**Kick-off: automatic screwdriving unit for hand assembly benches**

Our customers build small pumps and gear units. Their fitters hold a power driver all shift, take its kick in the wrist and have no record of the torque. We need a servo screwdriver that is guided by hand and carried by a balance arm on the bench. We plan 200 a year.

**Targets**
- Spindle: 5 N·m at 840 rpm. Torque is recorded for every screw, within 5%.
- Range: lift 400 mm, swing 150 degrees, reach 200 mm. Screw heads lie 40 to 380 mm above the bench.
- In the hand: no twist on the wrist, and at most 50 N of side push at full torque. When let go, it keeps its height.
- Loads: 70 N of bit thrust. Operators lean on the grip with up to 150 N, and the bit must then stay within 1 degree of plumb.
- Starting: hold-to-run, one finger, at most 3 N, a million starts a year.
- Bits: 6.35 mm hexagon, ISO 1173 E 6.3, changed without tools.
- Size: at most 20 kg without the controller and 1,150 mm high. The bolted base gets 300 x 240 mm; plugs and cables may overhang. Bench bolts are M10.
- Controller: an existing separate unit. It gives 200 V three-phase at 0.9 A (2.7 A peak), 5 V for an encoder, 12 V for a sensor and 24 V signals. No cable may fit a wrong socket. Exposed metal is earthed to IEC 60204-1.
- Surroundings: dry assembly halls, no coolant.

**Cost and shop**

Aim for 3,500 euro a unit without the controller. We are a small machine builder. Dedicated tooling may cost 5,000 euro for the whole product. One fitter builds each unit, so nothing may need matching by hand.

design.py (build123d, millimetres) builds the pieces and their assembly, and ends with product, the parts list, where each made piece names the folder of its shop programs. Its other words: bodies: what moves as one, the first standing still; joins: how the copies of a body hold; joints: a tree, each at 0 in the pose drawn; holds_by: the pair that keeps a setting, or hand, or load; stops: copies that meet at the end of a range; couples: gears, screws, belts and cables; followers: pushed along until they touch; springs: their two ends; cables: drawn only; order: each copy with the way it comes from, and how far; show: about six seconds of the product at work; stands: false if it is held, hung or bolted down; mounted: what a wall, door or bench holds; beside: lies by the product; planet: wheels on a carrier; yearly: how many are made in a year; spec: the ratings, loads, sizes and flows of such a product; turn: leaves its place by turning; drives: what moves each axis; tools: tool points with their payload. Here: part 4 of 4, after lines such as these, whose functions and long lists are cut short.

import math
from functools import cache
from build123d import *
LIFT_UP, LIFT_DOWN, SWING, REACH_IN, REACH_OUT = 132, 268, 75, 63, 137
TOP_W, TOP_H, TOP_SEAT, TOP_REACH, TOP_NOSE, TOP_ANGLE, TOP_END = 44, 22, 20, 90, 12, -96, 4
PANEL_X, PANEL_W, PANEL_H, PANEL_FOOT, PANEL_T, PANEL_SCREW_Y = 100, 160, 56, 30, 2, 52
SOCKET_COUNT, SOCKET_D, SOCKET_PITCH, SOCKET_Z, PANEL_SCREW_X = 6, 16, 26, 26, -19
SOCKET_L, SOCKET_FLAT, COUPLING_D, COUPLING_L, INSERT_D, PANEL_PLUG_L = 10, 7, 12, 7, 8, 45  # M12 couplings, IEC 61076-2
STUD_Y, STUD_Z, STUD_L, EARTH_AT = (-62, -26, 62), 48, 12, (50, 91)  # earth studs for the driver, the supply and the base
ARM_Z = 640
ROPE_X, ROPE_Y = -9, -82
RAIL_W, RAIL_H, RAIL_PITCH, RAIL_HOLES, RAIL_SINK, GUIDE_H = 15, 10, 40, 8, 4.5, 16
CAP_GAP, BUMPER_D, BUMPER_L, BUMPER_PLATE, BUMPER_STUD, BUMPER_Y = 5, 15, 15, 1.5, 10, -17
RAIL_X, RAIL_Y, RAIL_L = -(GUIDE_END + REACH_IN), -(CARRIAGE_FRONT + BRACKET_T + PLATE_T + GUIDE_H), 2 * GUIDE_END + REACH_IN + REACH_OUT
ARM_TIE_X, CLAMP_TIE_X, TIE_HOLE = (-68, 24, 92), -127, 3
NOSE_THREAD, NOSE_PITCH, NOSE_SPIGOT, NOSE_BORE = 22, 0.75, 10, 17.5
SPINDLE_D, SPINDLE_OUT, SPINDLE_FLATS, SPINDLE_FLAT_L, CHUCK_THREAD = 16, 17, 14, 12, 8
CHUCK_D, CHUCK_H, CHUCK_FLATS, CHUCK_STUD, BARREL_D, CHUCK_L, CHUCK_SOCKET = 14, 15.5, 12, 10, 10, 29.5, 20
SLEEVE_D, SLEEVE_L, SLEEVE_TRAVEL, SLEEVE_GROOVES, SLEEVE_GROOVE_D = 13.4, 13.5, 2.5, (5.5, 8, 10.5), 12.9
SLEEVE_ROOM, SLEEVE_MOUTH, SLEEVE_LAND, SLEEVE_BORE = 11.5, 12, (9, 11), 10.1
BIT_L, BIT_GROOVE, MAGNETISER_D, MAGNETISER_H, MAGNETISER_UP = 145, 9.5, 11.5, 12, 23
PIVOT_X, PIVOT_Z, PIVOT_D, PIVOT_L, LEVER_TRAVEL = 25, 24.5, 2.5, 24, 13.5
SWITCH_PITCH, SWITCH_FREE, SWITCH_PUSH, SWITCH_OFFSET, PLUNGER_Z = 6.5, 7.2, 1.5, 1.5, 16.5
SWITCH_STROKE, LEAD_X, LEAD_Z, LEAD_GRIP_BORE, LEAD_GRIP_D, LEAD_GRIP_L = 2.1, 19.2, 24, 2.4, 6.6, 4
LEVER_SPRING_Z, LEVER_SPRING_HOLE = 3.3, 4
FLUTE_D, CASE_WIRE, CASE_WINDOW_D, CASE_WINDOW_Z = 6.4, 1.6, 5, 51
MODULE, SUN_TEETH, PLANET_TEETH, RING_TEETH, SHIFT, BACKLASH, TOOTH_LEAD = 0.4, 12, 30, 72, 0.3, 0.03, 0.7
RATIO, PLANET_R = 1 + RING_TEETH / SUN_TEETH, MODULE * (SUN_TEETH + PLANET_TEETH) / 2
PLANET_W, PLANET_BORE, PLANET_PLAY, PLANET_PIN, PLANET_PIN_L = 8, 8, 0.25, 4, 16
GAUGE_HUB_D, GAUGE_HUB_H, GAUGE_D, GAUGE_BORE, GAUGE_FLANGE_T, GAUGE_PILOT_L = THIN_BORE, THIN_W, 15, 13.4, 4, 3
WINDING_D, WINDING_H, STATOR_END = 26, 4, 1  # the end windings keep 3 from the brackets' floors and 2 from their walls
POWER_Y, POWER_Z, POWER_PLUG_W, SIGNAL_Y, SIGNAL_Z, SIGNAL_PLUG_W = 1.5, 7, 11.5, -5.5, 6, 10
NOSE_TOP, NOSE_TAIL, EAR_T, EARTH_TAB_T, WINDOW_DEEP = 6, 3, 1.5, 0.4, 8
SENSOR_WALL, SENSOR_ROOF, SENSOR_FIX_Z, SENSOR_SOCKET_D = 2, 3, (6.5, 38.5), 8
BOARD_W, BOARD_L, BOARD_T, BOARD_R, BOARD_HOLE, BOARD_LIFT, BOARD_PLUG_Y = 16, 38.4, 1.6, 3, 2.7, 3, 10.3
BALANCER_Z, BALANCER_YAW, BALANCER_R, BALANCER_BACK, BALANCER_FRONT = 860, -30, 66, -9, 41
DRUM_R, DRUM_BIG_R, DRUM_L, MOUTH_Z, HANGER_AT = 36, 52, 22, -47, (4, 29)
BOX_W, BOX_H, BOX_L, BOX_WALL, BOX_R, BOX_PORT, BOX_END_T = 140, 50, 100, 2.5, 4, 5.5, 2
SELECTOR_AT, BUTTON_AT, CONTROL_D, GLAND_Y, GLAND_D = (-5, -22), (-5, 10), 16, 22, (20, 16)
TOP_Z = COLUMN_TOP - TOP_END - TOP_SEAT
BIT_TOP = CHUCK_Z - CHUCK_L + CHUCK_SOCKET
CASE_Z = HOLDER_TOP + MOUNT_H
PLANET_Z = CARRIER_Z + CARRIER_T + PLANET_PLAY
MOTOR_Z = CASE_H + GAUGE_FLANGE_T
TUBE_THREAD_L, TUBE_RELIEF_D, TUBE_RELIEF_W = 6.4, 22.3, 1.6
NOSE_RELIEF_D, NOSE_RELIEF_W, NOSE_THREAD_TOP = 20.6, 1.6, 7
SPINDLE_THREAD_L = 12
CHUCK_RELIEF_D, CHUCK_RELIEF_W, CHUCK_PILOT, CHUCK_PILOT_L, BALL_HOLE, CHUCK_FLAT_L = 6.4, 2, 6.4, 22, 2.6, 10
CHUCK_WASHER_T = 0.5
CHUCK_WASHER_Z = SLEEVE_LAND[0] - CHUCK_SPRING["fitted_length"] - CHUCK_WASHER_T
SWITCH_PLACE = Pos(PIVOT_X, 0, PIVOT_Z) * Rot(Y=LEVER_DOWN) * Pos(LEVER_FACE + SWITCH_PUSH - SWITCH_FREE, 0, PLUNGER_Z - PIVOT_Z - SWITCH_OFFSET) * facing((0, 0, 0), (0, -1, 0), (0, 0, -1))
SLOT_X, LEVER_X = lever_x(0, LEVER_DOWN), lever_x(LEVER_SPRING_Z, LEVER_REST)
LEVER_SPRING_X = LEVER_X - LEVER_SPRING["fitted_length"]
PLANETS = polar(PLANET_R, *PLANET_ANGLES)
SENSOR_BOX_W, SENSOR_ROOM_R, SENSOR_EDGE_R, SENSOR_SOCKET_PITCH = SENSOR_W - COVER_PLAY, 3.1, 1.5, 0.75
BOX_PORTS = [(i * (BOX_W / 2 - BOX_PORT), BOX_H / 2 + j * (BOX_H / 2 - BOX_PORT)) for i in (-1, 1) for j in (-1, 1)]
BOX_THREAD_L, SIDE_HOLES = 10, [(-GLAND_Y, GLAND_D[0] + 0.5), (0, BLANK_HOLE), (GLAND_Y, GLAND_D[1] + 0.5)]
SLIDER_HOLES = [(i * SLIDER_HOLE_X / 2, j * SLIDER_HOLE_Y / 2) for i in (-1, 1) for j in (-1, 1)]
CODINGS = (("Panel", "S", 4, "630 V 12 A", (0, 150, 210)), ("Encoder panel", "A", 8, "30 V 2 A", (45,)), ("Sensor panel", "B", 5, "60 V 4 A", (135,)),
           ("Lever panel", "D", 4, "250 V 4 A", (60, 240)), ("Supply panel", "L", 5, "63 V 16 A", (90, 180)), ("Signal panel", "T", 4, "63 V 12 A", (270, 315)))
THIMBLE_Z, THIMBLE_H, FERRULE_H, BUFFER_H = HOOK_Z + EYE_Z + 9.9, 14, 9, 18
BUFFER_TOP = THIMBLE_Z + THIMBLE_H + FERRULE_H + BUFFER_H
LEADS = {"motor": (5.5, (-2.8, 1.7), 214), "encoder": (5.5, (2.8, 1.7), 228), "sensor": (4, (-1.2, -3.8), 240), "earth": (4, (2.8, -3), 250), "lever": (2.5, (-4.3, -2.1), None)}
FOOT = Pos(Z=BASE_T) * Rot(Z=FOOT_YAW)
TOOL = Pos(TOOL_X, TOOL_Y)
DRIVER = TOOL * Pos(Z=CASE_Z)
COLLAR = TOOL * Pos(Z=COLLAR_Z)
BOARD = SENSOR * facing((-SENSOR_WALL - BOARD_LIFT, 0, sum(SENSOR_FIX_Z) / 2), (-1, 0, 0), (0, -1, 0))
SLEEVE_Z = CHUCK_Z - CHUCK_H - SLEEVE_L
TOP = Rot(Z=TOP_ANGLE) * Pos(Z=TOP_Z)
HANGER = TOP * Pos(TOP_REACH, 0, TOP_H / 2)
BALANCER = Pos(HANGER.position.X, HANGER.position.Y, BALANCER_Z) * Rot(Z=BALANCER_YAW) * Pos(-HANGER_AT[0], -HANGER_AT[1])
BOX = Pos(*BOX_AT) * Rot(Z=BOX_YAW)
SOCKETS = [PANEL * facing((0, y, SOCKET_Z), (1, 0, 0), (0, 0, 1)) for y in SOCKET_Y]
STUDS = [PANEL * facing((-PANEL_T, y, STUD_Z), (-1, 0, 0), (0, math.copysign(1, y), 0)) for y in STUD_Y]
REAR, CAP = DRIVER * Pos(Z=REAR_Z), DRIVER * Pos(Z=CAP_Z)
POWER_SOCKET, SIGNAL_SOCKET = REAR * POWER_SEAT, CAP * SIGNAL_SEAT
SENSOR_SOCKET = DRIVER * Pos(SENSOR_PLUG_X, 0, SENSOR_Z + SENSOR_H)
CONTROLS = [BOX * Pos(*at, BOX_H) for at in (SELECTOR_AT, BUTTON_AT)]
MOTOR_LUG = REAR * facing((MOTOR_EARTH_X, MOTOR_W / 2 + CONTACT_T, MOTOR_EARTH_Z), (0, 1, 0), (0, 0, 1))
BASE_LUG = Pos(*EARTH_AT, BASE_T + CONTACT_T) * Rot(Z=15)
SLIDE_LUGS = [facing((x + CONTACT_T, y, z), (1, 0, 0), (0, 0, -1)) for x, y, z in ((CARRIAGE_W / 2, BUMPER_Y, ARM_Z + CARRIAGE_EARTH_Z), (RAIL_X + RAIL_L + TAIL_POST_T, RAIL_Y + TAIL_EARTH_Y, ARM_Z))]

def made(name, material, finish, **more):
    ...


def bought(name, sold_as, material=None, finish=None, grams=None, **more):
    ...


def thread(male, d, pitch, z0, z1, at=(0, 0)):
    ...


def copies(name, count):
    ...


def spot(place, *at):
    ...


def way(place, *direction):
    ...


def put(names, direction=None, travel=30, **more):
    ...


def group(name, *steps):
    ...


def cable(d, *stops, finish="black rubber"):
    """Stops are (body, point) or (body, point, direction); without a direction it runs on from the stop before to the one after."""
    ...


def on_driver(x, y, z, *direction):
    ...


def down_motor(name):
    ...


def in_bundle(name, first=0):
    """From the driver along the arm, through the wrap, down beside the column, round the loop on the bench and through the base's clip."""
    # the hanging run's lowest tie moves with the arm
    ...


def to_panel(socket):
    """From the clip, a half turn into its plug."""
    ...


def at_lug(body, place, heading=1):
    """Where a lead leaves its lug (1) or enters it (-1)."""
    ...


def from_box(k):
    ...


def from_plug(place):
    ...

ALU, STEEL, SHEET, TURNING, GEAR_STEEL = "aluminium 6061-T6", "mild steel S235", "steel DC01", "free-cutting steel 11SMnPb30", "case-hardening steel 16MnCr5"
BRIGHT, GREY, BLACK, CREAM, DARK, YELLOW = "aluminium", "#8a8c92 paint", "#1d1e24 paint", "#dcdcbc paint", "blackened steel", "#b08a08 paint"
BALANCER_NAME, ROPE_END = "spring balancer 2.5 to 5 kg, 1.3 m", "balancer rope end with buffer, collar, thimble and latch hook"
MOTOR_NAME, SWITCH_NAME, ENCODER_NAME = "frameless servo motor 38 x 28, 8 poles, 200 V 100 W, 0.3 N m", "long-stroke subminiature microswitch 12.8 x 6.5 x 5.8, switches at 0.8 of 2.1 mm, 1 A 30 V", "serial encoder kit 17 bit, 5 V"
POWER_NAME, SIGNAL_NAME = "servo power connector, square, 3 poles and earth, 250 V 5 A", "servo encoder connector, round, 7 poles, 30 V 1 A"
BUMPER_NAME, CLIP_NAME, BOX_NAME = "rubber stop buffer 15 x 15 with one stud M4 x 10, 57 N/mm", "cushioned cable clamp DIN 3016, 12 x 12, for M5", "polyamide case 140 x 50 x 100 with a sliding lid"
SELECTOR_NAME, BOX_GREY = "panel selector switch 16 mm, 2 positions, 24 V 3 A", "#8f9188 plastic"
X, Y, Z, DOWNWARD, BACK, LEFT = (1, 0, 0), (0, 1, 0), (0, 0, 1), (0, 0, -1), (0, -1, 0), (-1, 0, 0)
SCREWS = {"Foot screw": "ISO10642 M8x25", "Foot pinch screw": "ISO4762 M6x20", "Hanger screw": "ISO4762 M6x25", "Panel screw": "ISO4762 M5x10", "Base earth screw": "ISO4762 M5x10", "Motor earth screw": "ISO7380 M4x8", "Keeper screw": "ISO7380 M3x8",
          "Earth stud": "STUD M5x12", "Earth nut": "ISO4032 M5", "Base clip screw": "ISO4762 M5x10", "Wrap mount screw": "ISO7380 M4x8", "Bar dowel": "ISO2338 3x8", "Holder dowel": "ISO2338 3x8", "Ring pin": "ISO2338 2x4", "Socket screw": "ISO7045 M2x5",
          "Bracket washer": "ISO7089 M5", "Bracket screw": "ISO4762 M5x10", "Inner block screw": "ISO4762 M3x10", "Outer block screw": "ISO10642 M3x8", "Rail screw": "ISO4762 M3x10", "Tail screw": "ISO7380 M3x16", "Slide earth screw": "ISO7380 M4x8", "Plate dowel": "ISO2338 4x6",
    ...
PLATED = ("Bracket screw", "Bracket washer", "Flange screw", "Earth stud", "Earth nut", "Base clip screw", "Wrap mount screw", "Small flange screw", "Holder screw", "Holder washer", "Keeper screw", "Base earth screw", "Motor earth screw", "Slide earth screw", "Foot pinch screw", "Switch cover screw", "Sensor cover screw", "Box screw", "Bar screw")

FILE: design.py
PIECES = [
    made("Base plate", STEEL, CREAM), made("Foot", "aluminium A356", BRIGHT), made("Column", "hardened shaft steel", "chrome"), made("Top arm", ALU, BRIGHT), made("Swivel spacer", TURNING, "steel"), made("Socket panel", SHEET, "zinc steel"),
    made("Carriage", ALU, BRIGHT), made("Stop washer", "structural steel S355", "zinc steel"), made("Rope bracket", SHEET, "zinc steel"), made("Block plate", ALU, BLACK), made("Arm bar", STEEL, "#5a5d62 steel"), made("Arm block", STEEL, DARK), made("Clamp plate", STEEL, CREAM),
    made("Holder", ALU, CREAM), made("Mounting block", ALU, GREY), made("Grip", "acetal (POM)", "#0b35d6 plastic"), made("Bearing spacer", TURNING, "steel"),
    made("Grip tube", ALU, BRIGHT, threads=[thread(False, NOSE_THREAD, NOSE_PITCH, 0, TUBE_THREAD_L)]), made("Nose nut", "stainless steel 303", "stainless steel", threads=[thread(True, NOSE_THREAD, NOSE_PITCH, NOSE_RELIEF_W, NOSE_THREAD_TOP)]),
    made("Spindle", "alloy steel 42CrMo4", "nickel", threads=[thread(False, CHUCK_THREAD, 1.25, 0, SPINDLE_THREAD_L)]), made("Extension shaft", "steel C45", DARK),
    made("Chuck", "alloy steel 42CrMo4", DARK, threads=[thread(True, CHUCK_THREAD, 1.25, CHUCK_RELIEF_W, CHUCK_STUD)]), made("Chuck sleeve", TURNING, DARK), made("Chuck spring", "spring steel", "steel"),
    made("Switch collar", ALU, GREY), made("Switch cover", SHEET, "#a9c0e0 zinc steel"), made("Lever", "structural steel S355", DARK), made("Lever spring", "spring steel", "steel"),
    made("Gear case", TURNING, DARK), made("Carrier", "alloy steel 42CrMo4", "steel"), made("Carrier plate", STEEL, "steel"), made("Planet", GEAR_STEEL, "steel"), made("Sun shaft", GEAR_STEEL, "steel"),
    made("Ring gear", "alloy steel 42CrMo4", "steel"), made("Strain tube", "alloy steel 42CrMo4", DARK), made("Front bracket", ALU, BLACK), made("Rear bracket", ALU, BLACK), made("Rotor shaft", "steel C45", "steel"),
    made("Encoder cap", ALU, BLACK), made("Sensor box", ALU, BRIGHT), made("Sensor cover", SHEET, "#2b2d3a paint"), made("Amplifier board", "FR4", "green"),
    made("Tail post", STEEL, DARK), made("Ring hub", "steel C45", "steel"),
    bought("Switch box", BOX_NAME + ", body", "PA6", BOX_GREY, 82, threads=[{"male": False, "d": 4, "pitch": 0.7, "from": [x, end * BOX_L / 2, z], "to": [x, end * (BOX_L / 2 - BOX_THREAD_L), z]} for x, z in BOX_PORTS for end in (-1, 1)]),
    bought("Box lid", BOX_NAME + ", lid", "PA6", BOX_GREY, 35), bought("Box end", BOX_NAME + ", end plate", "PA6", BOX_GREY, 16),
    bought("Blanking plug", "hole plug 12 mm, domed head 15.5", "PA6", "black plastic", 0.6, flexible=True),
    *[bought(name, sold_as, finish="zinc steel" if name in PLATED else None) for name, sold_as in SCREWS.items()],
    bought("Stop ring", "round wire snap ring DIN 7993 A30, on a shaft 30, wire 2", "spring steel", "steel", 2.2, flexible=True),
    bought("Top circlip", "shaft circlip DIN 471 20 x 1.2, groove 19 x 1.3", "spring steel", DARK, 1.3, flexible=True),
    bought("Wave washer", "wave spring washer for a bearing 15 across, 14.6 x 11.8 x 0.2, 1.8 high when free, 20 N", "spring steel", "steel", 0.1, flexible=True),
    bought("Swivel wave washer", "wave spring washer 29.6 x 24.7 x 0.4, 2.6 high when free, 45 N", "spring steel", "steel", 0.7, flexible=True),
    bought("Swivel friction washer", "thrust washer 24 x 42 x 1.5, steel faced with PTFE", "steel", "tin", 10),
    *[bought(f"{name} lock washer", "spring lock washer M5, DIN 127 B, 5.1 x 9.2 x 1.2", "steel", "zinc steel", 0.4) for name in ("Base", "Panel")], *[bought(f"{name} lock washer", "spring lock washer M4, DIN 127 B, 4.1 x 7.6 x 0.9", "steel", "zinc steel", 0.2) for name in ("Motor", "Slide")],
    bought("Base contact washer", "toothed contact washer M5, 5.3 x 10 x 0.6", "steel", "zinc steel", 0.25), *[bought(f"{name} contact washer", "toothed contact washer M4, 4.3 x 8 x 0.6", "steel", "zinc steel", 0.15) for name in ("Motor", "Slide")],
    bought("Flange washer", "small washer ISO 7092 M5, 5.3 x 9 x 1", "steel", "zinc steel", 0.3), bought("Hanger sleeve", "spacer sleeve 6.4 x 10 x 9", "steel", "zinc steel", 3.3),
    *[bought(f"{end} buffer", BUMPER_NAME, "rubber NBR", "black rubber", 2.8) for end in ("Head", "Tail")], bought("Buffer stud", BUMPER_NAME, "steel", "zinc steel", 3, threads=[thread(True, 4, 0.7, 0, -BUMPER_STUD)]),
    bought("Lead grommet", "rubber tube 2.4 x 6.6, cut to 4", "rubber NBR", "black rubber", 0.15),
    bought("Case ring", "round wire snap ring in a bore 21, wire 1.6, gap 8", "spring steel", "steel", 1, flexible=True),
    bought("Chuck ring", "round wire snap ring DIN 7993 A10, on a shaft 10, wire 0.8", "spring steel", "steel", 0.1, flexible=True),
    bought("Circlip", "shaft circlip DIN 471 12 x 1, groove 11.5 x 1.1", "spring steel", DARK, 0.5, flexible=True),
    bought("Chuck washer", "shim ring 10 x 12 x 0.5", "steel", "steel", 0.1), bought("Board spacer", "spacer sleeve 2.7 x 5 x 3", "brass", "nickel", 0.4),
    bought("Ball bush", "slide-rotary ball bush 30 x 45 x 64 with seals, 1180 N", "bearing steel", "ground steel", 250),
    bought("Rail", f"profile rail miniature 15, {RAIL_L:g} long", "bearing steel", "ground steel", 320),
    bought("Ball block", "profile rail carriage miniature 15, black chrome, 4.61 kN", "bearing steel", BLACK, 59, threads=[thread(False, 3, 0.5, GUIDE_H, GUIDE_H - 4, at) for at in SLIDER_HOLES]),
    bought("Planet pin", "hardened dowel pin 4 m6 x 16, steel, ISO 8734", "bearing steel", "ground steel", 1.6), bought("Needle bearing", "drawn cup needle bearing HK0408, 4 x 8 x 8", "bearing steel", "steel", 1.6),
    bought("Bit", "screwdriver bit PH2 x 145, 6.35 hexagon, ISO 1173 E 6.3", "tool steel", DARK, 37), bought("Magnetiser", "ring magnet in a sleeve, for 6.35 bits", "neodymium magnet", "copper", 5),
    bought("Stator", MOTOR_NAME, "electrical steel", BLACK, 165), *[bought(f"{end} winding", MOTOR_NAME, "copper", "copper", 8) for end in ("Front", "Rear")], bought("Rotor", MOTOR_NAME, "neodymium magnet", "nickel", 33),
    bought("Encoder", ENCODER_NAME + ", reader", "FR4", "green", 3), bought("Encoder disc", ENCODER_NAME + ", disc", "aluminium", BRIGHT, 2), bought("Strain gauges", "strain gauge full bridge for torsion, 1000 ohm", "polyimide", "#c98a2b plastic", 0.1),
    bought("Grommet", "push-in rubber grommet for a 5 mm hole", "rubber NBR", "black rubber", 0.1),
    bought("Microswitch", SWITCH_NAME, "pbt", "black plastic", 0.5), bought("Switch plunger", SWITCH_NAME, "pbt", "red plastic", 0.01),
    bought("Motor socket", POWER_NAME + ", flanged socket", "pbt", "black plastic", 1.5), bought("Socket earth tab", POWER_NAME + ", flanged socket", "brass", "tin", 0.05), bought("Angled plug", POWER_NAME + ", angled plug", "PA6", "black plastic", 6),
    bought("Encoder socket", SIGNAL_NAME + ", flanged socket", "zinc", "nickel", 2), bought("Encoder plug", SIGNAL_NAME + ", angled plug", "PA6", "black plastic", 4),
    bought("Sensor socket", "push-pull panel socket, 4 pins, 30 V 2 A", "brass", "nickel", 4, threads=[thread(True, SENSOR_SOCKET_D, SENSOR_SOCKET_PITCH, 0, -6)]), bought("Sensor plug", "push-pull cable plug, 4 pins, 30 V 2 A", "brass", "nickel", 10),
    *[bought(f"{name} socket", f"feed-through socket M12, {code}-coded, {poles} poles, {rating}", "zinc", "nickel", 16, threads=[thread(True, SOCKET_D, 1.5, -PANEL_T, SOCKET_L), thread(False, COUPLING_D, 1, SOCKET_L, SOCKET_L - COUPLING_L - 1)])
      for name, code, poles, rating, _ in CODINGS],
    *[bought(f"{name} plug", f"cable plug M12, {code}-coded, {poles} poles, {rating}", "zinc", "nickel", 22, threads=[thread(True, COUPLING_D, 1, SOCKET_L, SOCKET_L - COUPLING_L)]) for name, code, poles, rating, _ in CODINGS],
    bought("Socket nut", "panel nut M16 x 1.5", "brass", "nickel", 3, threads=[thread(False, SOCKET_D, 1.5, 0, 3)]),
    *[bought(f"{name} earth lug", f"ring terminal M{d}, 2.5 to 6 mm2", "copper", "tin", 1.5) for name, d in (("Panel", 5), ("Base", 5), ("Motor", 4), ("Slide", 4))],
    bought("Base clip", CLIP_NAME, "steel", "zinc steel", 5.9), bought("Base clip liner", CLIP_NAME, "rubber EPDM", "black rubber", 1.3), bought("Wrap mount", "nylon P-clip 13 mm, 10 wide, M4", "PA6", "white plastic", 1, flexible=True),
    *[bought(name, "cable tie 3.6 x 200, nylon", "PA6", "black plastic", 0.6, flexible=True) for name in ("Lower motor tie", "Upper motor tie")],
    *[bought(name, "cable tie 2.5 x 100, nylon", "PA6", "black plastic", 0.2, flexible=True) for name in ("Clamp tie", "Arm tie", "Bundle tie", "Wrap tie", "Bit tie")],
    bought("Spiral wrap", "spiral cable wrap 12, polyethylene", "LDPE", "#77828f plastic", 3, flexible=True),
    bought("Balancer case", BALANCER_NAME, "aluminium", YELLOW, 335), bought("Balancer cover", BALANCER_NAME, "aluminium", YELLOW, 150), bought("Balancer spindle", BALANCER_NAME, "steel", "zinc steel", 70),
    bought("Balancer drum", BALANCER_NAME, "aluminium", BRIGHT, 285), bought("Balancer spring", BALANCER_NAME, "spring steel", DARK, 145), bought("Balancer hanger", BALANCER_NAME, "steel", "zinc steel", 25),
    bought("Hook", ROPE_END, "steel", "zinc steel", 30), bought("Hook latch", ROPE_END, "steel", "zinc steel", 2), bought("Thimble", ROPE_END, "steel", "zinc steel", 15), bought("Rope buffer", ROPE_END, "rubber", "black rubber", 8),
    bought("Selector", SELECTOR_NAME, "PA6", "black plastic", 12, threads=[thread(True, CONTROL_D, 1, 0, -10)]), bought("Selector bezel", SELECTOR_NAME, "aluminium", "chrome", 3),
    bought("Reset button", "panel push button 16 mm, momentary, 24 V 3 A", "PA6", "black plastic", 8, threads=[thread(True, CONTROL_D, 1, 0, -10)]),
    bought("Control nut", "panel nut M16 x 1", "brass", "nickel", 3, threads=[thread(False, CONTROL_D, 1, 0, 3)]), bought("Terminal strip", "lever terminal strip 6 poles, 250 V 6 A, in an adhesive carrier", "PA6", "white plastic", 14),
    *[bought(f"{size} gland", f"cable gland M{d} x 1.5, nylon", "PA6", "black plastic", d / 2, threads=[thread(True, d, 1.5, 0, -9)]) for size, d in zip(("Large", "Small"), GLAND_D)],
    *[bought(f"{size} gland nut", f"gland locknut M{d} x 1.5, nylon", "PA6", "black plastic", 1.5, threads=[thread(False, d, 1.5, 0, 5)]) for size, d in zip(("Large", "Small"), GLAND_D)],
]
SLIDE_EARTH = ("Slide contact washer", "Slide earth lug", "Slide lock washer", "Slide earth screw")  # the first of each on the carriage, the second on the tail post
COUNTS = {"Socket screw": 4, "Keeper screw": 4, "Bracket washer": 4, "Bracket screw": 4, "Inner block screw": 4, "Outer block screw": 4, "Rail screw": RAIL_HOLES, "Switch cover screw": 4, "Ring screw": 4, "Sensor cover screw": 4, "Arm tie": len(ARM_TIE_X), "Planet pin": 3,
          **dict.fromkeys(("Earth stud", "Panel earth lug", "Panel lock washer", "Earth nut"), len(STUD_Y)),
          **dict.fromkeys(("Ball bush", "Ball block", "Bar screw", "Holder washer", "Holder screw", "Spindle bearing outer", "Spindle bearing inner", "Collar set screw", "Switch pin", "Flange washer", "Flange screw", "Small flange screw",
                           "Output bearing outer", "Output bearing inner", "Ring dowel", "Strain tube screw", "Motor screw", "Motor bearing outer", "Motor bearing inner", "Through bolt", "Encoder screw", "Cap screw",
                           "Tail screw", "Buffer stud", "Bar dowel", "Holder dowel", "Ring pin", "Board spacer", "Board screw", "Circlip", "Top bearing outer", "Top bearing inner", "Stop washer", "Plate dowel", "Collar pin", *SLIDE_EARTH), 2)}


def every(*names):
    return [copy for name in names for copy in copies(name, COUNTS.get(name, 1))]


def bearing(name, k=1):
    return [f"{name} bearing outer-{k}", f"{name} bearing inner-{k}"]


AXIS = spot(TOOL, 0, 0, CASE_Z)
ROPE_TOP = spot(BALANCER, 0, DRUM_R, 0)
BOX_X, BOX_Y = way(BOX, *X), way(BOX, *Y)
against = lambda v: [-a for a in v]

product = {
    "name": "Hand-guided servo screwdriver on a sliding balance arm",
    "yearly": 200,
    "pieces": {name: entry for piece in PIECES for name, entry in piece.items()},
    "bodies": {
        "frame": ["Base plate-1"],
        "top arm": every("Top arm", "Top bearing outer", "Hanger sleeve", "Hanger screw", "Balancer case", "Balancer cover", "Balancer spindle", "Balancer spring", "Balancer hanger"),
        "drum": every("Balancer drum"),
        "carriage": every("Carriage", "Ball bush", "Stop washer", "Plate dowel", "Keeper screw", "Rope bracket", "Bracket washer", "Bracket screw", "Block plate", "Ball block", "Inner block screw", "Outer block screw", "Hook", "Hook latch", "Thimble", "Rope buffer") + [f"{name}-1" for name in SLIDE_EARTH],
        "arm": every("Rail", "Arm bar", "Rail screw", "Tail post", "Tail buffer", "Head buffer", "Buffer stud", "Tail screw", "Arm block", "Bar dowel", "Holder dowel", "Clamp plate", "Bar screw", "Holder", "Holder washer", "Holder screw", "Mounting block", "Grip tube", "Grip", "Nose nut", "Spindle bearing outer",
                     "Bearing spacer", "Switch collar", "Collar set screw", "Collar pin", "Lead grommet", "Microswitch", "Switch pin", "Lever pin", "Lever spring", "Switch cover", "Switch cover screw", "Gear case", "Flange washer", "Flange screw", "Small flange screw",
                     "Output bearing outer", "Case ring", "Ring gear", "Ring hub", "Ring pin", "Ring screw", "Ring dowel", "Ring bearing outer", "Ring bearing inner", "Strain tube", "Strain gauges", "Strain tube screw", "Front bracket", "Motor screw", "Stator",
                     "Front winding", "Rear winding", "Motor bearing outer", "Rear bracket", "Through bolt", "Encoder", "Encoder screw", "Encoder cap", "Cap screw", "Wave washer", "Motor earth lug", "Motor lock washer", "Motor earth screw",
                     "Motor contact washer", "Motor socket", "Socket earth tab", "Encoder socket", "Socket screw", "Angled plug", "Encoder plug", "Sensor box", "Grommet", "Board spacer",
                     "Amplifier board", "Board screw", "Sensor cover", "Sensor cover screw", "Sensor socket", "Sensor plug", "Lower motor tie", "Upper motor tie", "Clamp tie", "Arm tie", "Spiral wrap", "Wrap mount", "Wrap mount screw", "Wrap tie") + copies("Bundle tie", 3) + [f"{name}-2" for name in SLIDE_EARTH],
        "spindle": every("Spindle", "Spindle bearing inner", "Circlip", "Extension shaft", "Chuck", "Chuck ball", "Chuck spring", "Chuck washer", "Chuck ring", "Bit", "Magnetiser", "Bit tie", "Carrier", "Output bearing inner", "Planet pin", "Carrier plate"),
        "rotor": every("Rotor shaft", "Rotor", "Motor bearing inner", "Encoder disc", "Sun shaft", "Sun pin"),
        **{f"planet {k}": [f"Planet-{k}", f"Needle bearing-{k}"] for k in (1, 2, 3)},
        "sleeve": every("Chuck sleeve"), "lever": every("Lever"), "plunger": every("Switch plunger"),
    },
    # Screws in the arm, handpiece and driver, the nose nut and the chuck (15 N m) go in with medium thread lock. Gears and needle bearings are greased for life.
    "joins": [
        ["Column-1", "Foot-1", "clamp"], *[[copy, "Column-1", "snap"] for copy in (*copies("Stop ring", 2), "Top circlip-1")], *[[copy, "Top arm-1", "press"] for copy in every("Top bearing outer")],
        ["Balancer hanger-1", "Hanger sleeve-1", "rests"], ["Hook-1", "Rope bracket-1", "linked"],  # hanger and hook also rock in their eyes
        *[[copy, "Block plate-1", "press"] for copy in every("Plate dowel")], ["Sun pin-1", "Sun shaft-1", "press"],
        *[[copy, holder, "press"] for name, holder in (("Earth stud", "Socket panel-1"), ("Bar dowel", "Arm block-1"), ("Holder dowel", "Arm block-1"), ("Ring pin", "Ring hub-1")) for copy in every(name)],
        ["Blanking plug-1", "Switch box-1", "snap"], ["Circlip-1", "Spindle-1", "snap"], ["Circlip-2", "Carrier-1", "snap"], ["Chuck ring-1", "Chuck-1", "snap"], ["Case ring-1", "Gear case-1", "snap"],
        ["Magnetiser-1", "Bit-1", "magnet"], ["Bit tie-1", "Bit-1", "tie"],
        *[[copy, "Switch collar-1", "press"] for copy in every("Switch pin", "Lever pin", "Collar pin")], *[[copy, "Strain tube-1", "press"] for copy in every("Ring dowel")],
        *[[copy, holder, "press"] for copy in every("Planet pin") for holder in ("Carrier-1", "Carrier plate-1")], *[[f"Needle bearing-{k}", f"Planet-{k}", "press"] for k in (1, 2, 3)],
        *[[copy, shaft, "press"] for name, shaft in (("Spindle", "Spindle-1"), ("Output", "Carrier-1"), ("Motor", "Rotor shaft-1")) for copy in every(f"{name} bearing inner")],
        ["Motor bearing outer-2", "Rear bracket-1", "press"], ["Rotor-1", "Rotor shaft-1", "glue"], ["Encoder disc-1", "Rotor shaft-1", "glue"], ["Strain gauges-1", "Strain tube-1", "glue"],
        ["Angled plug-1", "Motor socket-1", "press"], ["Encoder plug-1", "Encoder socket-1", "press"], ["Sensor plug-1", "Sensor socket-1", "press"],  # these plugs latch, and come off by hand
        ["Grommet-1", "Sensor box-1", "press"], ["Terminal strip-1", "Switch box-1", "glue"],
        ["Lower motor tie-1", "Front bracket-1", "tie"], ["Upper motor tie-1", "Stator-1", "tie"],
        *[[copy, "Arm bar-1", "tie"] for copy in every("Clamp tie", "Arm tie")], ["Wrap mount-1", "Spiral wrap-1", "clamp"], ["Wrap tie-1", "Spiral wrap-1", "tie"],
    ],
    "joints": [
        # The swing has no stop; 150 degrees is its working range. The balancer's spiral spring, set to 4.2 kg at its spindle, holds the lift: it is named by its two ends
        {"name": "column", "type": "turn-slide", "on": "frame", "moves": "carriage", "at": [0, 0, ARM_Z], "axis": Z, "range": {"slide": [-LIFT_DOWN, LIFT_UP], "turn": [-SWING, SWING]}, "holds_by": ["Balancer spindle-1", "Balancer drum-1"]},
        {"name": "swivel", "type": "hinge", "on": "frame", "moves": "top arm", "at": [0, 0, TOP_Z + TOP_H / 2], "axis": Z, "holds_by": ["Swivel friction washer-1", "Top arm-1"]},
        {"name": "balancer drum", "type": "hinge", "on": "top arm", "moves": "drum", "at": spot(BALANCER), "axis": way(BALANCER, *X)},
        {"name": "reach", "type": "slide", "on": "carriage", "moves": "arm", "at": [0, RAIL_Y + RAIL_H / 2, ARM_Z], "axis": LEFT, "range": [-REACH_IN, REACH_OUT]},
        {"name": "spindle", "type": "hinge", "on": "arm", "moves": "spindle", "at": AXIS, "axis": DOWNWARD},
        {"name": "rotor", "type": "hinge", "on": "arm", "moves": "rotor", "at": spot(DRIVER, 0, 0, MOTOR_Z), "axis": DOWNWARD},
        *[{"name": f"planet {k + 1}", "type": "hinge", "on": "spindle", "moves": f"planet {k + 1}", "at": spot(DRIVER, x, y, PLANET_Z + PLANET_W / 2), "axis": DOWNWARD} for k, (x, y) in enumerate(PLANETS)],
        {"name": "chuck sleeve", "type": "slide", "on": "spindle", "moves": "sleeve", "at": spot(TOOL, 0, 0, SLEEVE_Z + SLEEVE_LAND[0]), "axis": DOWNWARD, "range": [0, SLEEVE_TRAVEL]},
        {"name": "lever", "type": "hinge", "on": "arm", "moves": "lever", "at": spot(COLLAR, PIVOT_X, 0, PIVOT_Z), "axis": Y, "range": [0, LEVER_TRAVEL]},
        {"name": "plunger", "type": "slide", "on": "arm", "moves": "plunger", "at": spot(COLLAR * SWITCH_PLACE, -SWITCH_OFFSET, SWITCH_FREE - 1, 0), "axis": way(COLLAR * SWITCH_PLACE, *BACK), "range": [0, SWITCH_STROKE]},
    ],
    "stops": [
        {"joint": "column.slide", "at": -LIFT_DOWN, "between": ["Stop washer-1", "Stop ring-1"]}, {"joint": "column.slide", "at": LIFT_UP, "between": ["Stop washer-2", "Stop ring-2"]},
        {"joint": "reach", "at": -REACH_IN, "between": ["Head buffer-1", "Carriage-1"]}, {"joint": "reach", "at": REACH_OUT, "between": ["Tail buffer-1", "Carriage-1"]},
        {"joint": "chuck sleeve", "at": 0, "between": ["Chuck sleeve-1", "Chuck-1"]}, {"joint": "chuck sleeve", "at": SLEEVE_TRAVEL, "between": ["Chuck sleeve-1", "Chuck washer-1"]},
        {"joint": "lever", "at": 0, "between": ["Lever-1", "Switch cover-1"]}, {"joint": "lever", "at": LEVER_TRAVEL, "between": ["Lever-1", "Switch collar-1"]},
    ],
    "couples": [
        {"follows": "balancer drum", "drive": "column.slide", "ratio": round(math.degrees(1 / DRUM_R), 3), "cable": True},  # at the tapered drum's small end
        {"follows": "swivel", "drive": "column.turn", "ratio": 1, "cable": True},  # the taut rope draws it along, a few degrees behind
        {"follows": "rotor", "drive": "spindle", "ratio": RATIO, "between": ["Sun shaft-1", "Planet-1"], "planet": True},
        *[{"follows": f"planet {k}", "drive": "spindle", "ratio": -RING_TEETH / PLANET_TEETH, "between": [f"Planet-{k}", "Ring gear-1"], "planet": True} for k in (1, 2, 3)],
    ],
    "followers": [{"joint": "plunger", "between": ["Switch plunger-1", "Lever-1"], "toward": -1}],
    "springs": [
        {"copy": "Lever spring-1", "from": ["arm", spot(COLLAR, LEVER_SPRING_X, 0, LEVER_SPRING_Z)], "to": ["lever", spot(COLLAR, LEVER_X, 0, LEVER_SPRING_Z)]},
        {"copy": "Chuck spring-1", "from": ["spindle", spot(TOOL, 0, 0, SLEEVE_Z + CHUCK_WASHER_Z + CHUCK_WASHER_T)], "to": ["sleeve", spot(TOOL, 0, 0, SLEEVE_Z + SLEEVE_LAND[0])]},
    ],
    # 100 W servo: 0.3 N m rated at 3,000 rpm, 0.8 N m peak, 5,880 rpm at most; through 7 to 1 at 95 per cent
    "drives": [{"joint": "spindle", "by": ["Stator-1", "Rotor-1"], "rated": 2, "peak": 5, "speed": 840 * 6}],
    "tools": [{"on": "Bit-1", "at": spot(TOOL, 0, 0, BIT_TOP - BIT_L), "payload_kg": 0.05}],
    # The controller (230 V single phase, 0.6 kVA) is a unit of its own, with the mains fuse and the motor's overload trip, and plugs into the socket panel; no plug fits another's socket. Its rails:
    #   inverter, 200 V three phase, 0.9 A rated and 2.7 A peak: socket S, motor cable (three phases and earth, 0.5 mm2), the square angled plug, stator
    #   5 V 0.2 A: socket A, encoder cable, the round encoder plug, encoder
    #   12 V 15 mA: socket B, sensor cable, sensor plug, amplifier board, which feeds the gauge bridge with 5 V and returns the torque as 2.5 V +- 1.1 V; its trimmer, under the cover, nulls +- 2.5 mV/V
    #   On that board the supply's plug has five pins (four cores and the screen) and the bridge's four, so they can't be swapped.
    #   24 V 10 mA hold-to-run input: socket D, lever lead (two cores), microswitch
    #   24 V 0.1 A: socket L, supply lead, terminal strip in the switch box; back through the signal cable and socket T, the selector cuts the inverter's enable and the button resets
    #   protective earth: from socket S's earth contact to the panel's middle stud; from its other two studs, in 4 mm2 and through no plug, to the base plate and to the motor's rear bracket.
    #   The motor cable's own earth core lands on that bracket too, by the socket's tab. A flexible lead goes on from the arm's tail post to the carriage. There is no brake and no fan.
    "cables": [
        cable(2.5, ("drum", ROPE_TOP, DOWNWARD), ("top arm", [*ROPE_TOP[:2], BALANCER_Z + MOUTH_Z], DOWNWARD), ("carriage", [ROPE_X, ROPE_Y, BUFFER_TOP - BUFFER_H], DOWNWARD), finish="blackened steel"),
        cable(2, *[("top arm", spot(HANGER, *at)) for at in ((-7, -5.5, -56), (-24, -21, -24), (-30, -19, 8), (-32, 0, 22), (-30, 19, 8), (-24, 21, -24), (-7, 5.5, -56))], finish="steel"),  # the balancer's safety wire
        cable(LEADS["motor"][0], from_plug(POWER_SOCKET), *down_motor("motor"), *in_bundle("motor"), *to_panel(0)),
        cable(LEADS["encoder"][0], from_plug(SIGNAL_SOCKET), *down_motor("encoder"), *in_bundle("encoder"), *to_panel(1)),
        cable(LEADS["sensor"][0], ("arm", spot(SENSOR_SOCKET, 0, 0, 26), Z), on_driver(-36, 1, 115), on_driver(-36.5, 0, 136), on_driver(-28, -8, 148, (0.7, -0.7, 0)), on_driver(-19, -18.5, 136), *down_motor("sensor"), *in_bundle("sensor"), *to_panel(2)),
        cable(LEADS["earth"][0], at_lug("arm", MOTOR_LUG), on_driver(-5, 3, 159, BACK), on_driver(-3, -22.5, 140), on_driver(-8, -23, 118), *down_motor("earth"), *in_bundle("earth"), ("frame", [86, -104, 40], (0.6, 0.1, 0.8)), at_lug("frame", STUDS[0], -1)),
        cable(3, ("frame", spot(SOCKETS[0], 5, -5, -9), (0, 1, 1.5)), at_lug("frame", STUDS[1], -1), finish="green plastic"),
        cable(4, at_lug("frame", STUDS[2]), ("frame", [92, 102, 40], (-0.3, 0.1, -1)), at_lug("frame", BASE_LUG, -1), finish="green plastic"),
        cable(4, at_lug("carriage", SLIDE_LUGS[0]), ("carriage", [105, -26, 515], X), at_lug("arm", SLIDE_LUGS[1], -1), finish="green plastic"),  # its loop has the slack for the reach
        cable(LEADS["lever"][0], *[("arm", spot(COLLAR, LEAD_X, 0, z), Z) for z in (LEAD_Z - 1, LEAD_Z + LEAD_GRIP_L)], *[("arm", spot(COLLAR, *at)) for at in ((28, -9, 41), (38, -18, 48), (42, -24, 58), (44, -28, 68))], *in_bundle("lever", 3), *to_panel(3)),
        cable(8, *from_box(0), ("frame", [205, 52, 32], (-1, -0.2, 0.1)), ("frame", spot(SOCKETS[5], 0, 0, PANEL_PLUG_L), LEFT)),
        cable(6, *from_box(1), ("frame", [235, 30, 30], (-1, -0.1, 0.1)), ("frame", spot(SOCKETS[4], 0, 0, PANEL_PLUG_L), LEFT)),
        # leads inside the driver and the switch box, each with all its cores
        cable(1.2, on_driver(-GAUGE_D / 2 - 0.3, 0, CASE_WINDOW_Z, LEFT), on_driver(-22, 0, CASE_WINDOW_Z, LEFT), ("arm", spot(BOARD, 0, BOARD_PLUG_Y, BOARD_T), way(BOARD, *DOWNWARD)), finish="white plastic"),
        cable(1.2, ("arm", spot(SENSOR_SOCKET, 0, 0, -6), DOWNWARD), ("arm", spot(BOARD, 0, -BOARD_PLUG_Y, BOARD_T), way(BOARD, *DOWNWARD)), finish="blue plastic"),
        cable(3.5, ("arm", spot(POWER_SOCKET, 0, 0, -NOSE_TAIL)), ("arm", spot(REAR, 1 - WINDING_D / 2, POWER_Y, STATOR_END + WINDING_H)), finish="white plastic"),  # three phases in a glass-fibre sleeve
        cable(2, *[("arm", spot(SIGNAL_SOCKET, 0, 0, -deep), X) for deep in (NOSE_TAIL, WINDOW_DEEP)], finish="blue plastic"),
        *[cable(2.5, ("frame", spot(place, 0, 0, -deep), DOWNWARD), ("frame", spot(BOX, 17, at[1] * 0.8, 9), BOX_X), finish="blue plastic") for place, deep, at in zip(CONTROLS, (30, 26), (SELECTOR_AT, BUTTON_AT))],
    ],
    "order": [
        put("Base plate-1"), put("Foot-1", Z), put(copies("Foot screw", 4), DOWNWARD), put("Column-1", Z, 180), put("Foot pinch screw-1", way(FOOT, *BACK)), put("Stop ring-1", Z, 720),
        group("socket panel", put("Socket panel-1"), put(every("Earth stud"), X, 15), put([f"{name} socket-1" for name, *_ in CODINGS], LEFT, 15), put(copies("Socket nut", SOCKET_COUNT), X, 15),
              *[put(every(name), LEFT, 15) for name in ("Panel earth lug", "Panel lock washer", "Earth nut")]),
        put("@socket panel", Z), put(copies("Panel screw", 2), Z, 15), *[put(f"Base {name}-1", Z) for name in ("contact washer", "earth lug", "lock washer", "earth screw")],
        group("carriage", put("Carriage-1"), put("Stop washer-1", DOWNWARD, 10), put(every("Keeper screw")[:2], DOWNWARD, 10), put("Ball bush-1", Z, 135), put("Ball bush-2", Z, 70), put("Stop washer-2", Z, 10), put(every("Keeper screw")[2:], Z, 10)),
        put("@carriage", Z, 440), put("Stop ring-2", Z, 180),

        group("arm block", put("Arm block-1"), put(every("Bar dowel"), BACK, 10), put(every("Holder dowel"), DOWNWARD, 10), put(["Buffer stud-1", "Head buffer-1"], X, 15)),
        group("tail post", put("Tail post-1"), put(["Buffer stud-2", "Tail buffer-1"], LEFT, 15)),
        group("arm", put("Arm bar-1"), put("Rail-1", Y), put(every("Rail screw"), Y), put("Ball block-1", X, 250), put("Ball block-2", X, 200), put("@tail post", X), put(every("Tail screw"), X, 20),
              put("Block plate-1", Y), put(every("Outer block screw"), Y), put(every("Plate dowel"), Y, 10), put("Rope bracket-1", Y, 80), put(every("Inner block screw"), Y), put("@arm block", Y), put("Clamp plate-1", BACK), put(every("Bar screw"), BACK)),
        put("@arm", BACK), put(every("Bracket washer"), BACK, 10), put(every("Bracket screw"), BACK, 15), *[put(every(name), X, 10) for name in SLIDE_EARTH],
        *[group(f"planet {k}", put(f"Planet-{k}"), put(f"Needle bearing-{k}", Z, 10)) for k in (1, 2, 3)],
        group("carrier", put("Carrier-1"), put(every("Planet pin"), Z, 10), *[put(f"@planet {k}", Z, 15) for k in (1, 2, 3)], put("Carrier plate-1", Z, 10)),
        group("ring gear", put("Ring hub-1"), put("Ring gear-1", DOWNWARD, 10), put("Ring pin-1", LEFT, 10), put("Ring pin-2", X, 10)),
        group("torque sensor", put("Strain tube-1"), put("Strain gauges-1", LEFT, 20), put(bearing("Ring"), DOWNWARD, 10), put(every("Ring dowel"), DOWNWARD, 10), put("@ring gear", DOWNWARD, 10), put(every("Ring screw"), DOWNWARD)),
        group("rotor", put("Rotor shaft-1"), put("Rotor-1", Z, 50), put(bearing("Motor", 1), DOWNWARD)),
        # The rear bearing is pressed into its bracket by its outer ring, and then onto the shaft by its inner ring, through the bracket's lip; the shaft stands on its stub.
        group("rear bracket", put("Rear bracket-1"), put(bearing("Motor", 2), DOWNWARD, 20)),
        group("motor", put("Front bracket-1"), put("Wave washer-1", Z, 20), put("@rotor", Z, 40), put(every("Stator", "Front winding", "Rear winding"), Z, 60), put("@rear bracket", Z), put(every("Through bolt"), Z, 50), put("Encoder disc-1", Z), put("Encoder-1", Z),
              put(every("Encoder screw"), Z), put("Encoder cap-1", Z), put(every("Cap screw"), Z), put(every("Motor socket", "Socket earth tab"), LEFT), put("Encoder socket-1", LEFT), put(every("Socket screw"), LEFT, 10),
              put("Sun shaft-1", DOWNWARD), put("Sun pin-1", X, 15)),
        # The mounting block is screwed to the gear case while that is still open. The carrier is turned slowly as the ring gear and then the sun go in, so that the chamfered teeth find their gaps.
        group("driver", put("Gear case-1"), put(bearing("Output", 2), DOWNWARD), put(bearing("Output", 1), DOWNWARD), put("Case ring-1", DOWNWARD, 10), put("@carrier", Z, 95), put("Circlip-2", DOWNWARD, 20),
              put("Mounting block-1", DOWNWARD), put(every("Small flange screw"), Z, 80), put("@torque sensor", Z, 65),
              put(every("Strain tube screw"), Z), put("@motor", Z, 70), put(every("Motor screw"), Z, 70), put("Sensor box-1", LEFT), put("Grommet-1", LEFT), put(every("Board spacer"), LEFT), put("Amplifier board-1", LEFT), put(every("Board screw"), LEFT),
              put("Sensor socket-1", Z, 10), put("Sensor cover-1", LEFT), put(copies("Sensor cover screw", 2), BACK, 10), put(copies("Sensor cover screw", 4)[2:], Y, 10)),
        group("lever switch", put("Switch collar-1"), put("Collar pin-1", DOWNWARD, 10), put("Collar pin-2", Z, 10), put(every("Microswitch", "Switch plunger"), X), put(every("Switch pin"), BACK), put("Lead grommet-1", Z, 10),
              put("Lever spring-1", X), put("Lever-1", X), put("Lever pin-1", BACK), put("Switch cover-1", X), put(every("Switch cover screw"), X)),
        group("spindle", put("Spindle-1"), put(bearing("Spindle", 1), Z, 60), put("Bearing spacer-1", Z, 60), put(bearing("Spindle", 2), Z), put("Circlip-1", Z), put("Extension shaft-1", Z, 20)),
        group("chuck", put("Chuck-1"), put("Chuck ball-1", X, 10), *[put(f"Chuck {name}-1", DOWNWARD, 20) for name in ("sleeve", "spring", "washer", "ring")]),
        put("Holder-1", DOWNWARD), put(every("Holder washer"), DOWNWARD, 10), put(every("Holder screw"), DOWNWARD, 25),
        put("Grip tube-1", Z, 165), put("@lever switch", DOWNWARD, 130), put("Collar set screw-1", BACK, 10), put("Collar set screw-2", Y, 10), put("Grip-1", DOWNWARD, 100), put("@spindle", DOWNWARD, 170),
        put("Nose nut-1", DOWNWARD, 45), put("@chuck", DOWNWARD, 15),
        put("Bit-1", DOWNWARD, aside={"Chuck sleeve-1": [0, 0, -SLEEVE_TRAVEL], "Chuck ball-1": [0.9, 0, 0]}), put("Bit tie-1", in_place="tied"), put("Magnetiser-1", DOWNWARD, 40), put("@driver", Z),
        put(every("Flange washer"), Z, 140), put(every("Flange screw"), Z, 170), *[put(f"Motor {name}-1", Y, 10) for name in ("contact washer", "earth lug", "lock washer", "earth screw")],
        put("Swivel wave washer-1", Z), put("Swivel friction washer-1", Z),
        group("top arm", put("Top arm-1"), put(bearing("Top", 2), DOWNWARD), put("Swivel spacer-1", DOWNWARD, 20), put(bearing("Top", 1), DOWNWARD, 10)), put("@top arm", Z), put("Top circlip-1", Z, 10),
        group("balancer", put(every("Balancer case", "Balancer cover", "Balancer spindle", "Balancer drum", "Balancer spring", "Balancer hanger")), put("Hanger sleeve-1", way(TOP, *BACK), 15)),
        put("@balancer", way(TOP, *X), 60), put("Hanger screw-1", way(TOP, *BACK)),
        put(every("Hook", "Hook latch", "Thimble", "Rope buffer"), in_place="opened"),
        group("box lid", put("Box lid-1"), put(every("Selector", "Selector bezel"), Z, 35), put("Reset button-1", Z, 35), put(copies("Control nut", 2), DOWNWARD)),
        group("switch box", put("Switch box-1"), put(["Large gland-1", "Small gland-1", "Blanking plug-1"], BOX_X, 15), put(["Large gland nut-1", "Small gland nut-1"], against(BOX_X), 15), put("Terminal strip-1", Z, 60), put("@box lid", BOX_Y, 110),
              put("Box end-1", against(BOX_Y)), put("Box end-2", BOX_Y), put(copies("Box screw", 4), against(BOX_Y)), put(copies("Box screw", 8)[4:], BOX_Y)),
        put("@switch box", Z), put(every("Angled plug", "Encoder plug"), LEFT, 15), put("Sensor plug-1", Z, 10), put([f"{name} plug-1" for name, *_ in CODINGS], X, 15),
        put(every("Lower motor tie", "Upper motor tie", "Clamp tie", "Arm tie") + copies("Bundle tie", 4), in_place="tied"), put("Spiral wrap-1", in_place="wound"), put("Wrap tie-1", in_place="tied"),
        put("Wrap mount-1", in_place="opened"), put("Wrap mount screw-1", BACK, 10), put(every("Base clip", "Base clip liner"), Z, 20), put("Base clip screw-1", Z, 15),
    ],
    "show": [
        {"move": {"reach": 110, "column.turn": 35, "column.slide": 40}, "seconds": 1.2}, {"move": {"column.slide": -220}, "seconds": 1.1}, {"move": {"lever": LEVER_TRAVEL}, "seconds": 0.2},
        {"move": {"spindle": 1440, "column.slide": -224}, "seconds": 1.4, "steady": True}, {"move": {"lever": 0}, "seconds": 0.2},
        {"move": {"column.slide": 60, "column.turn": -45, "reach": -40}, "seconds": 1.4}, {"move": {"column.slide": 0, "column.turn": 0, "reach": 0}, "seconds": 0.9},
    ],
    "stands": False, "mounted": ["Base plate-1"], "beside": ["Switch box-1"],
    "spec": {"grams": 18000, "loads": [{"joint": "spindle", "newton_metres": 5}, {"on": "Bit-1", "newtons": 70, "way": Z}, {"on": "Grip-1", "newtons": 150, "way": DOWNWARD}]},
}
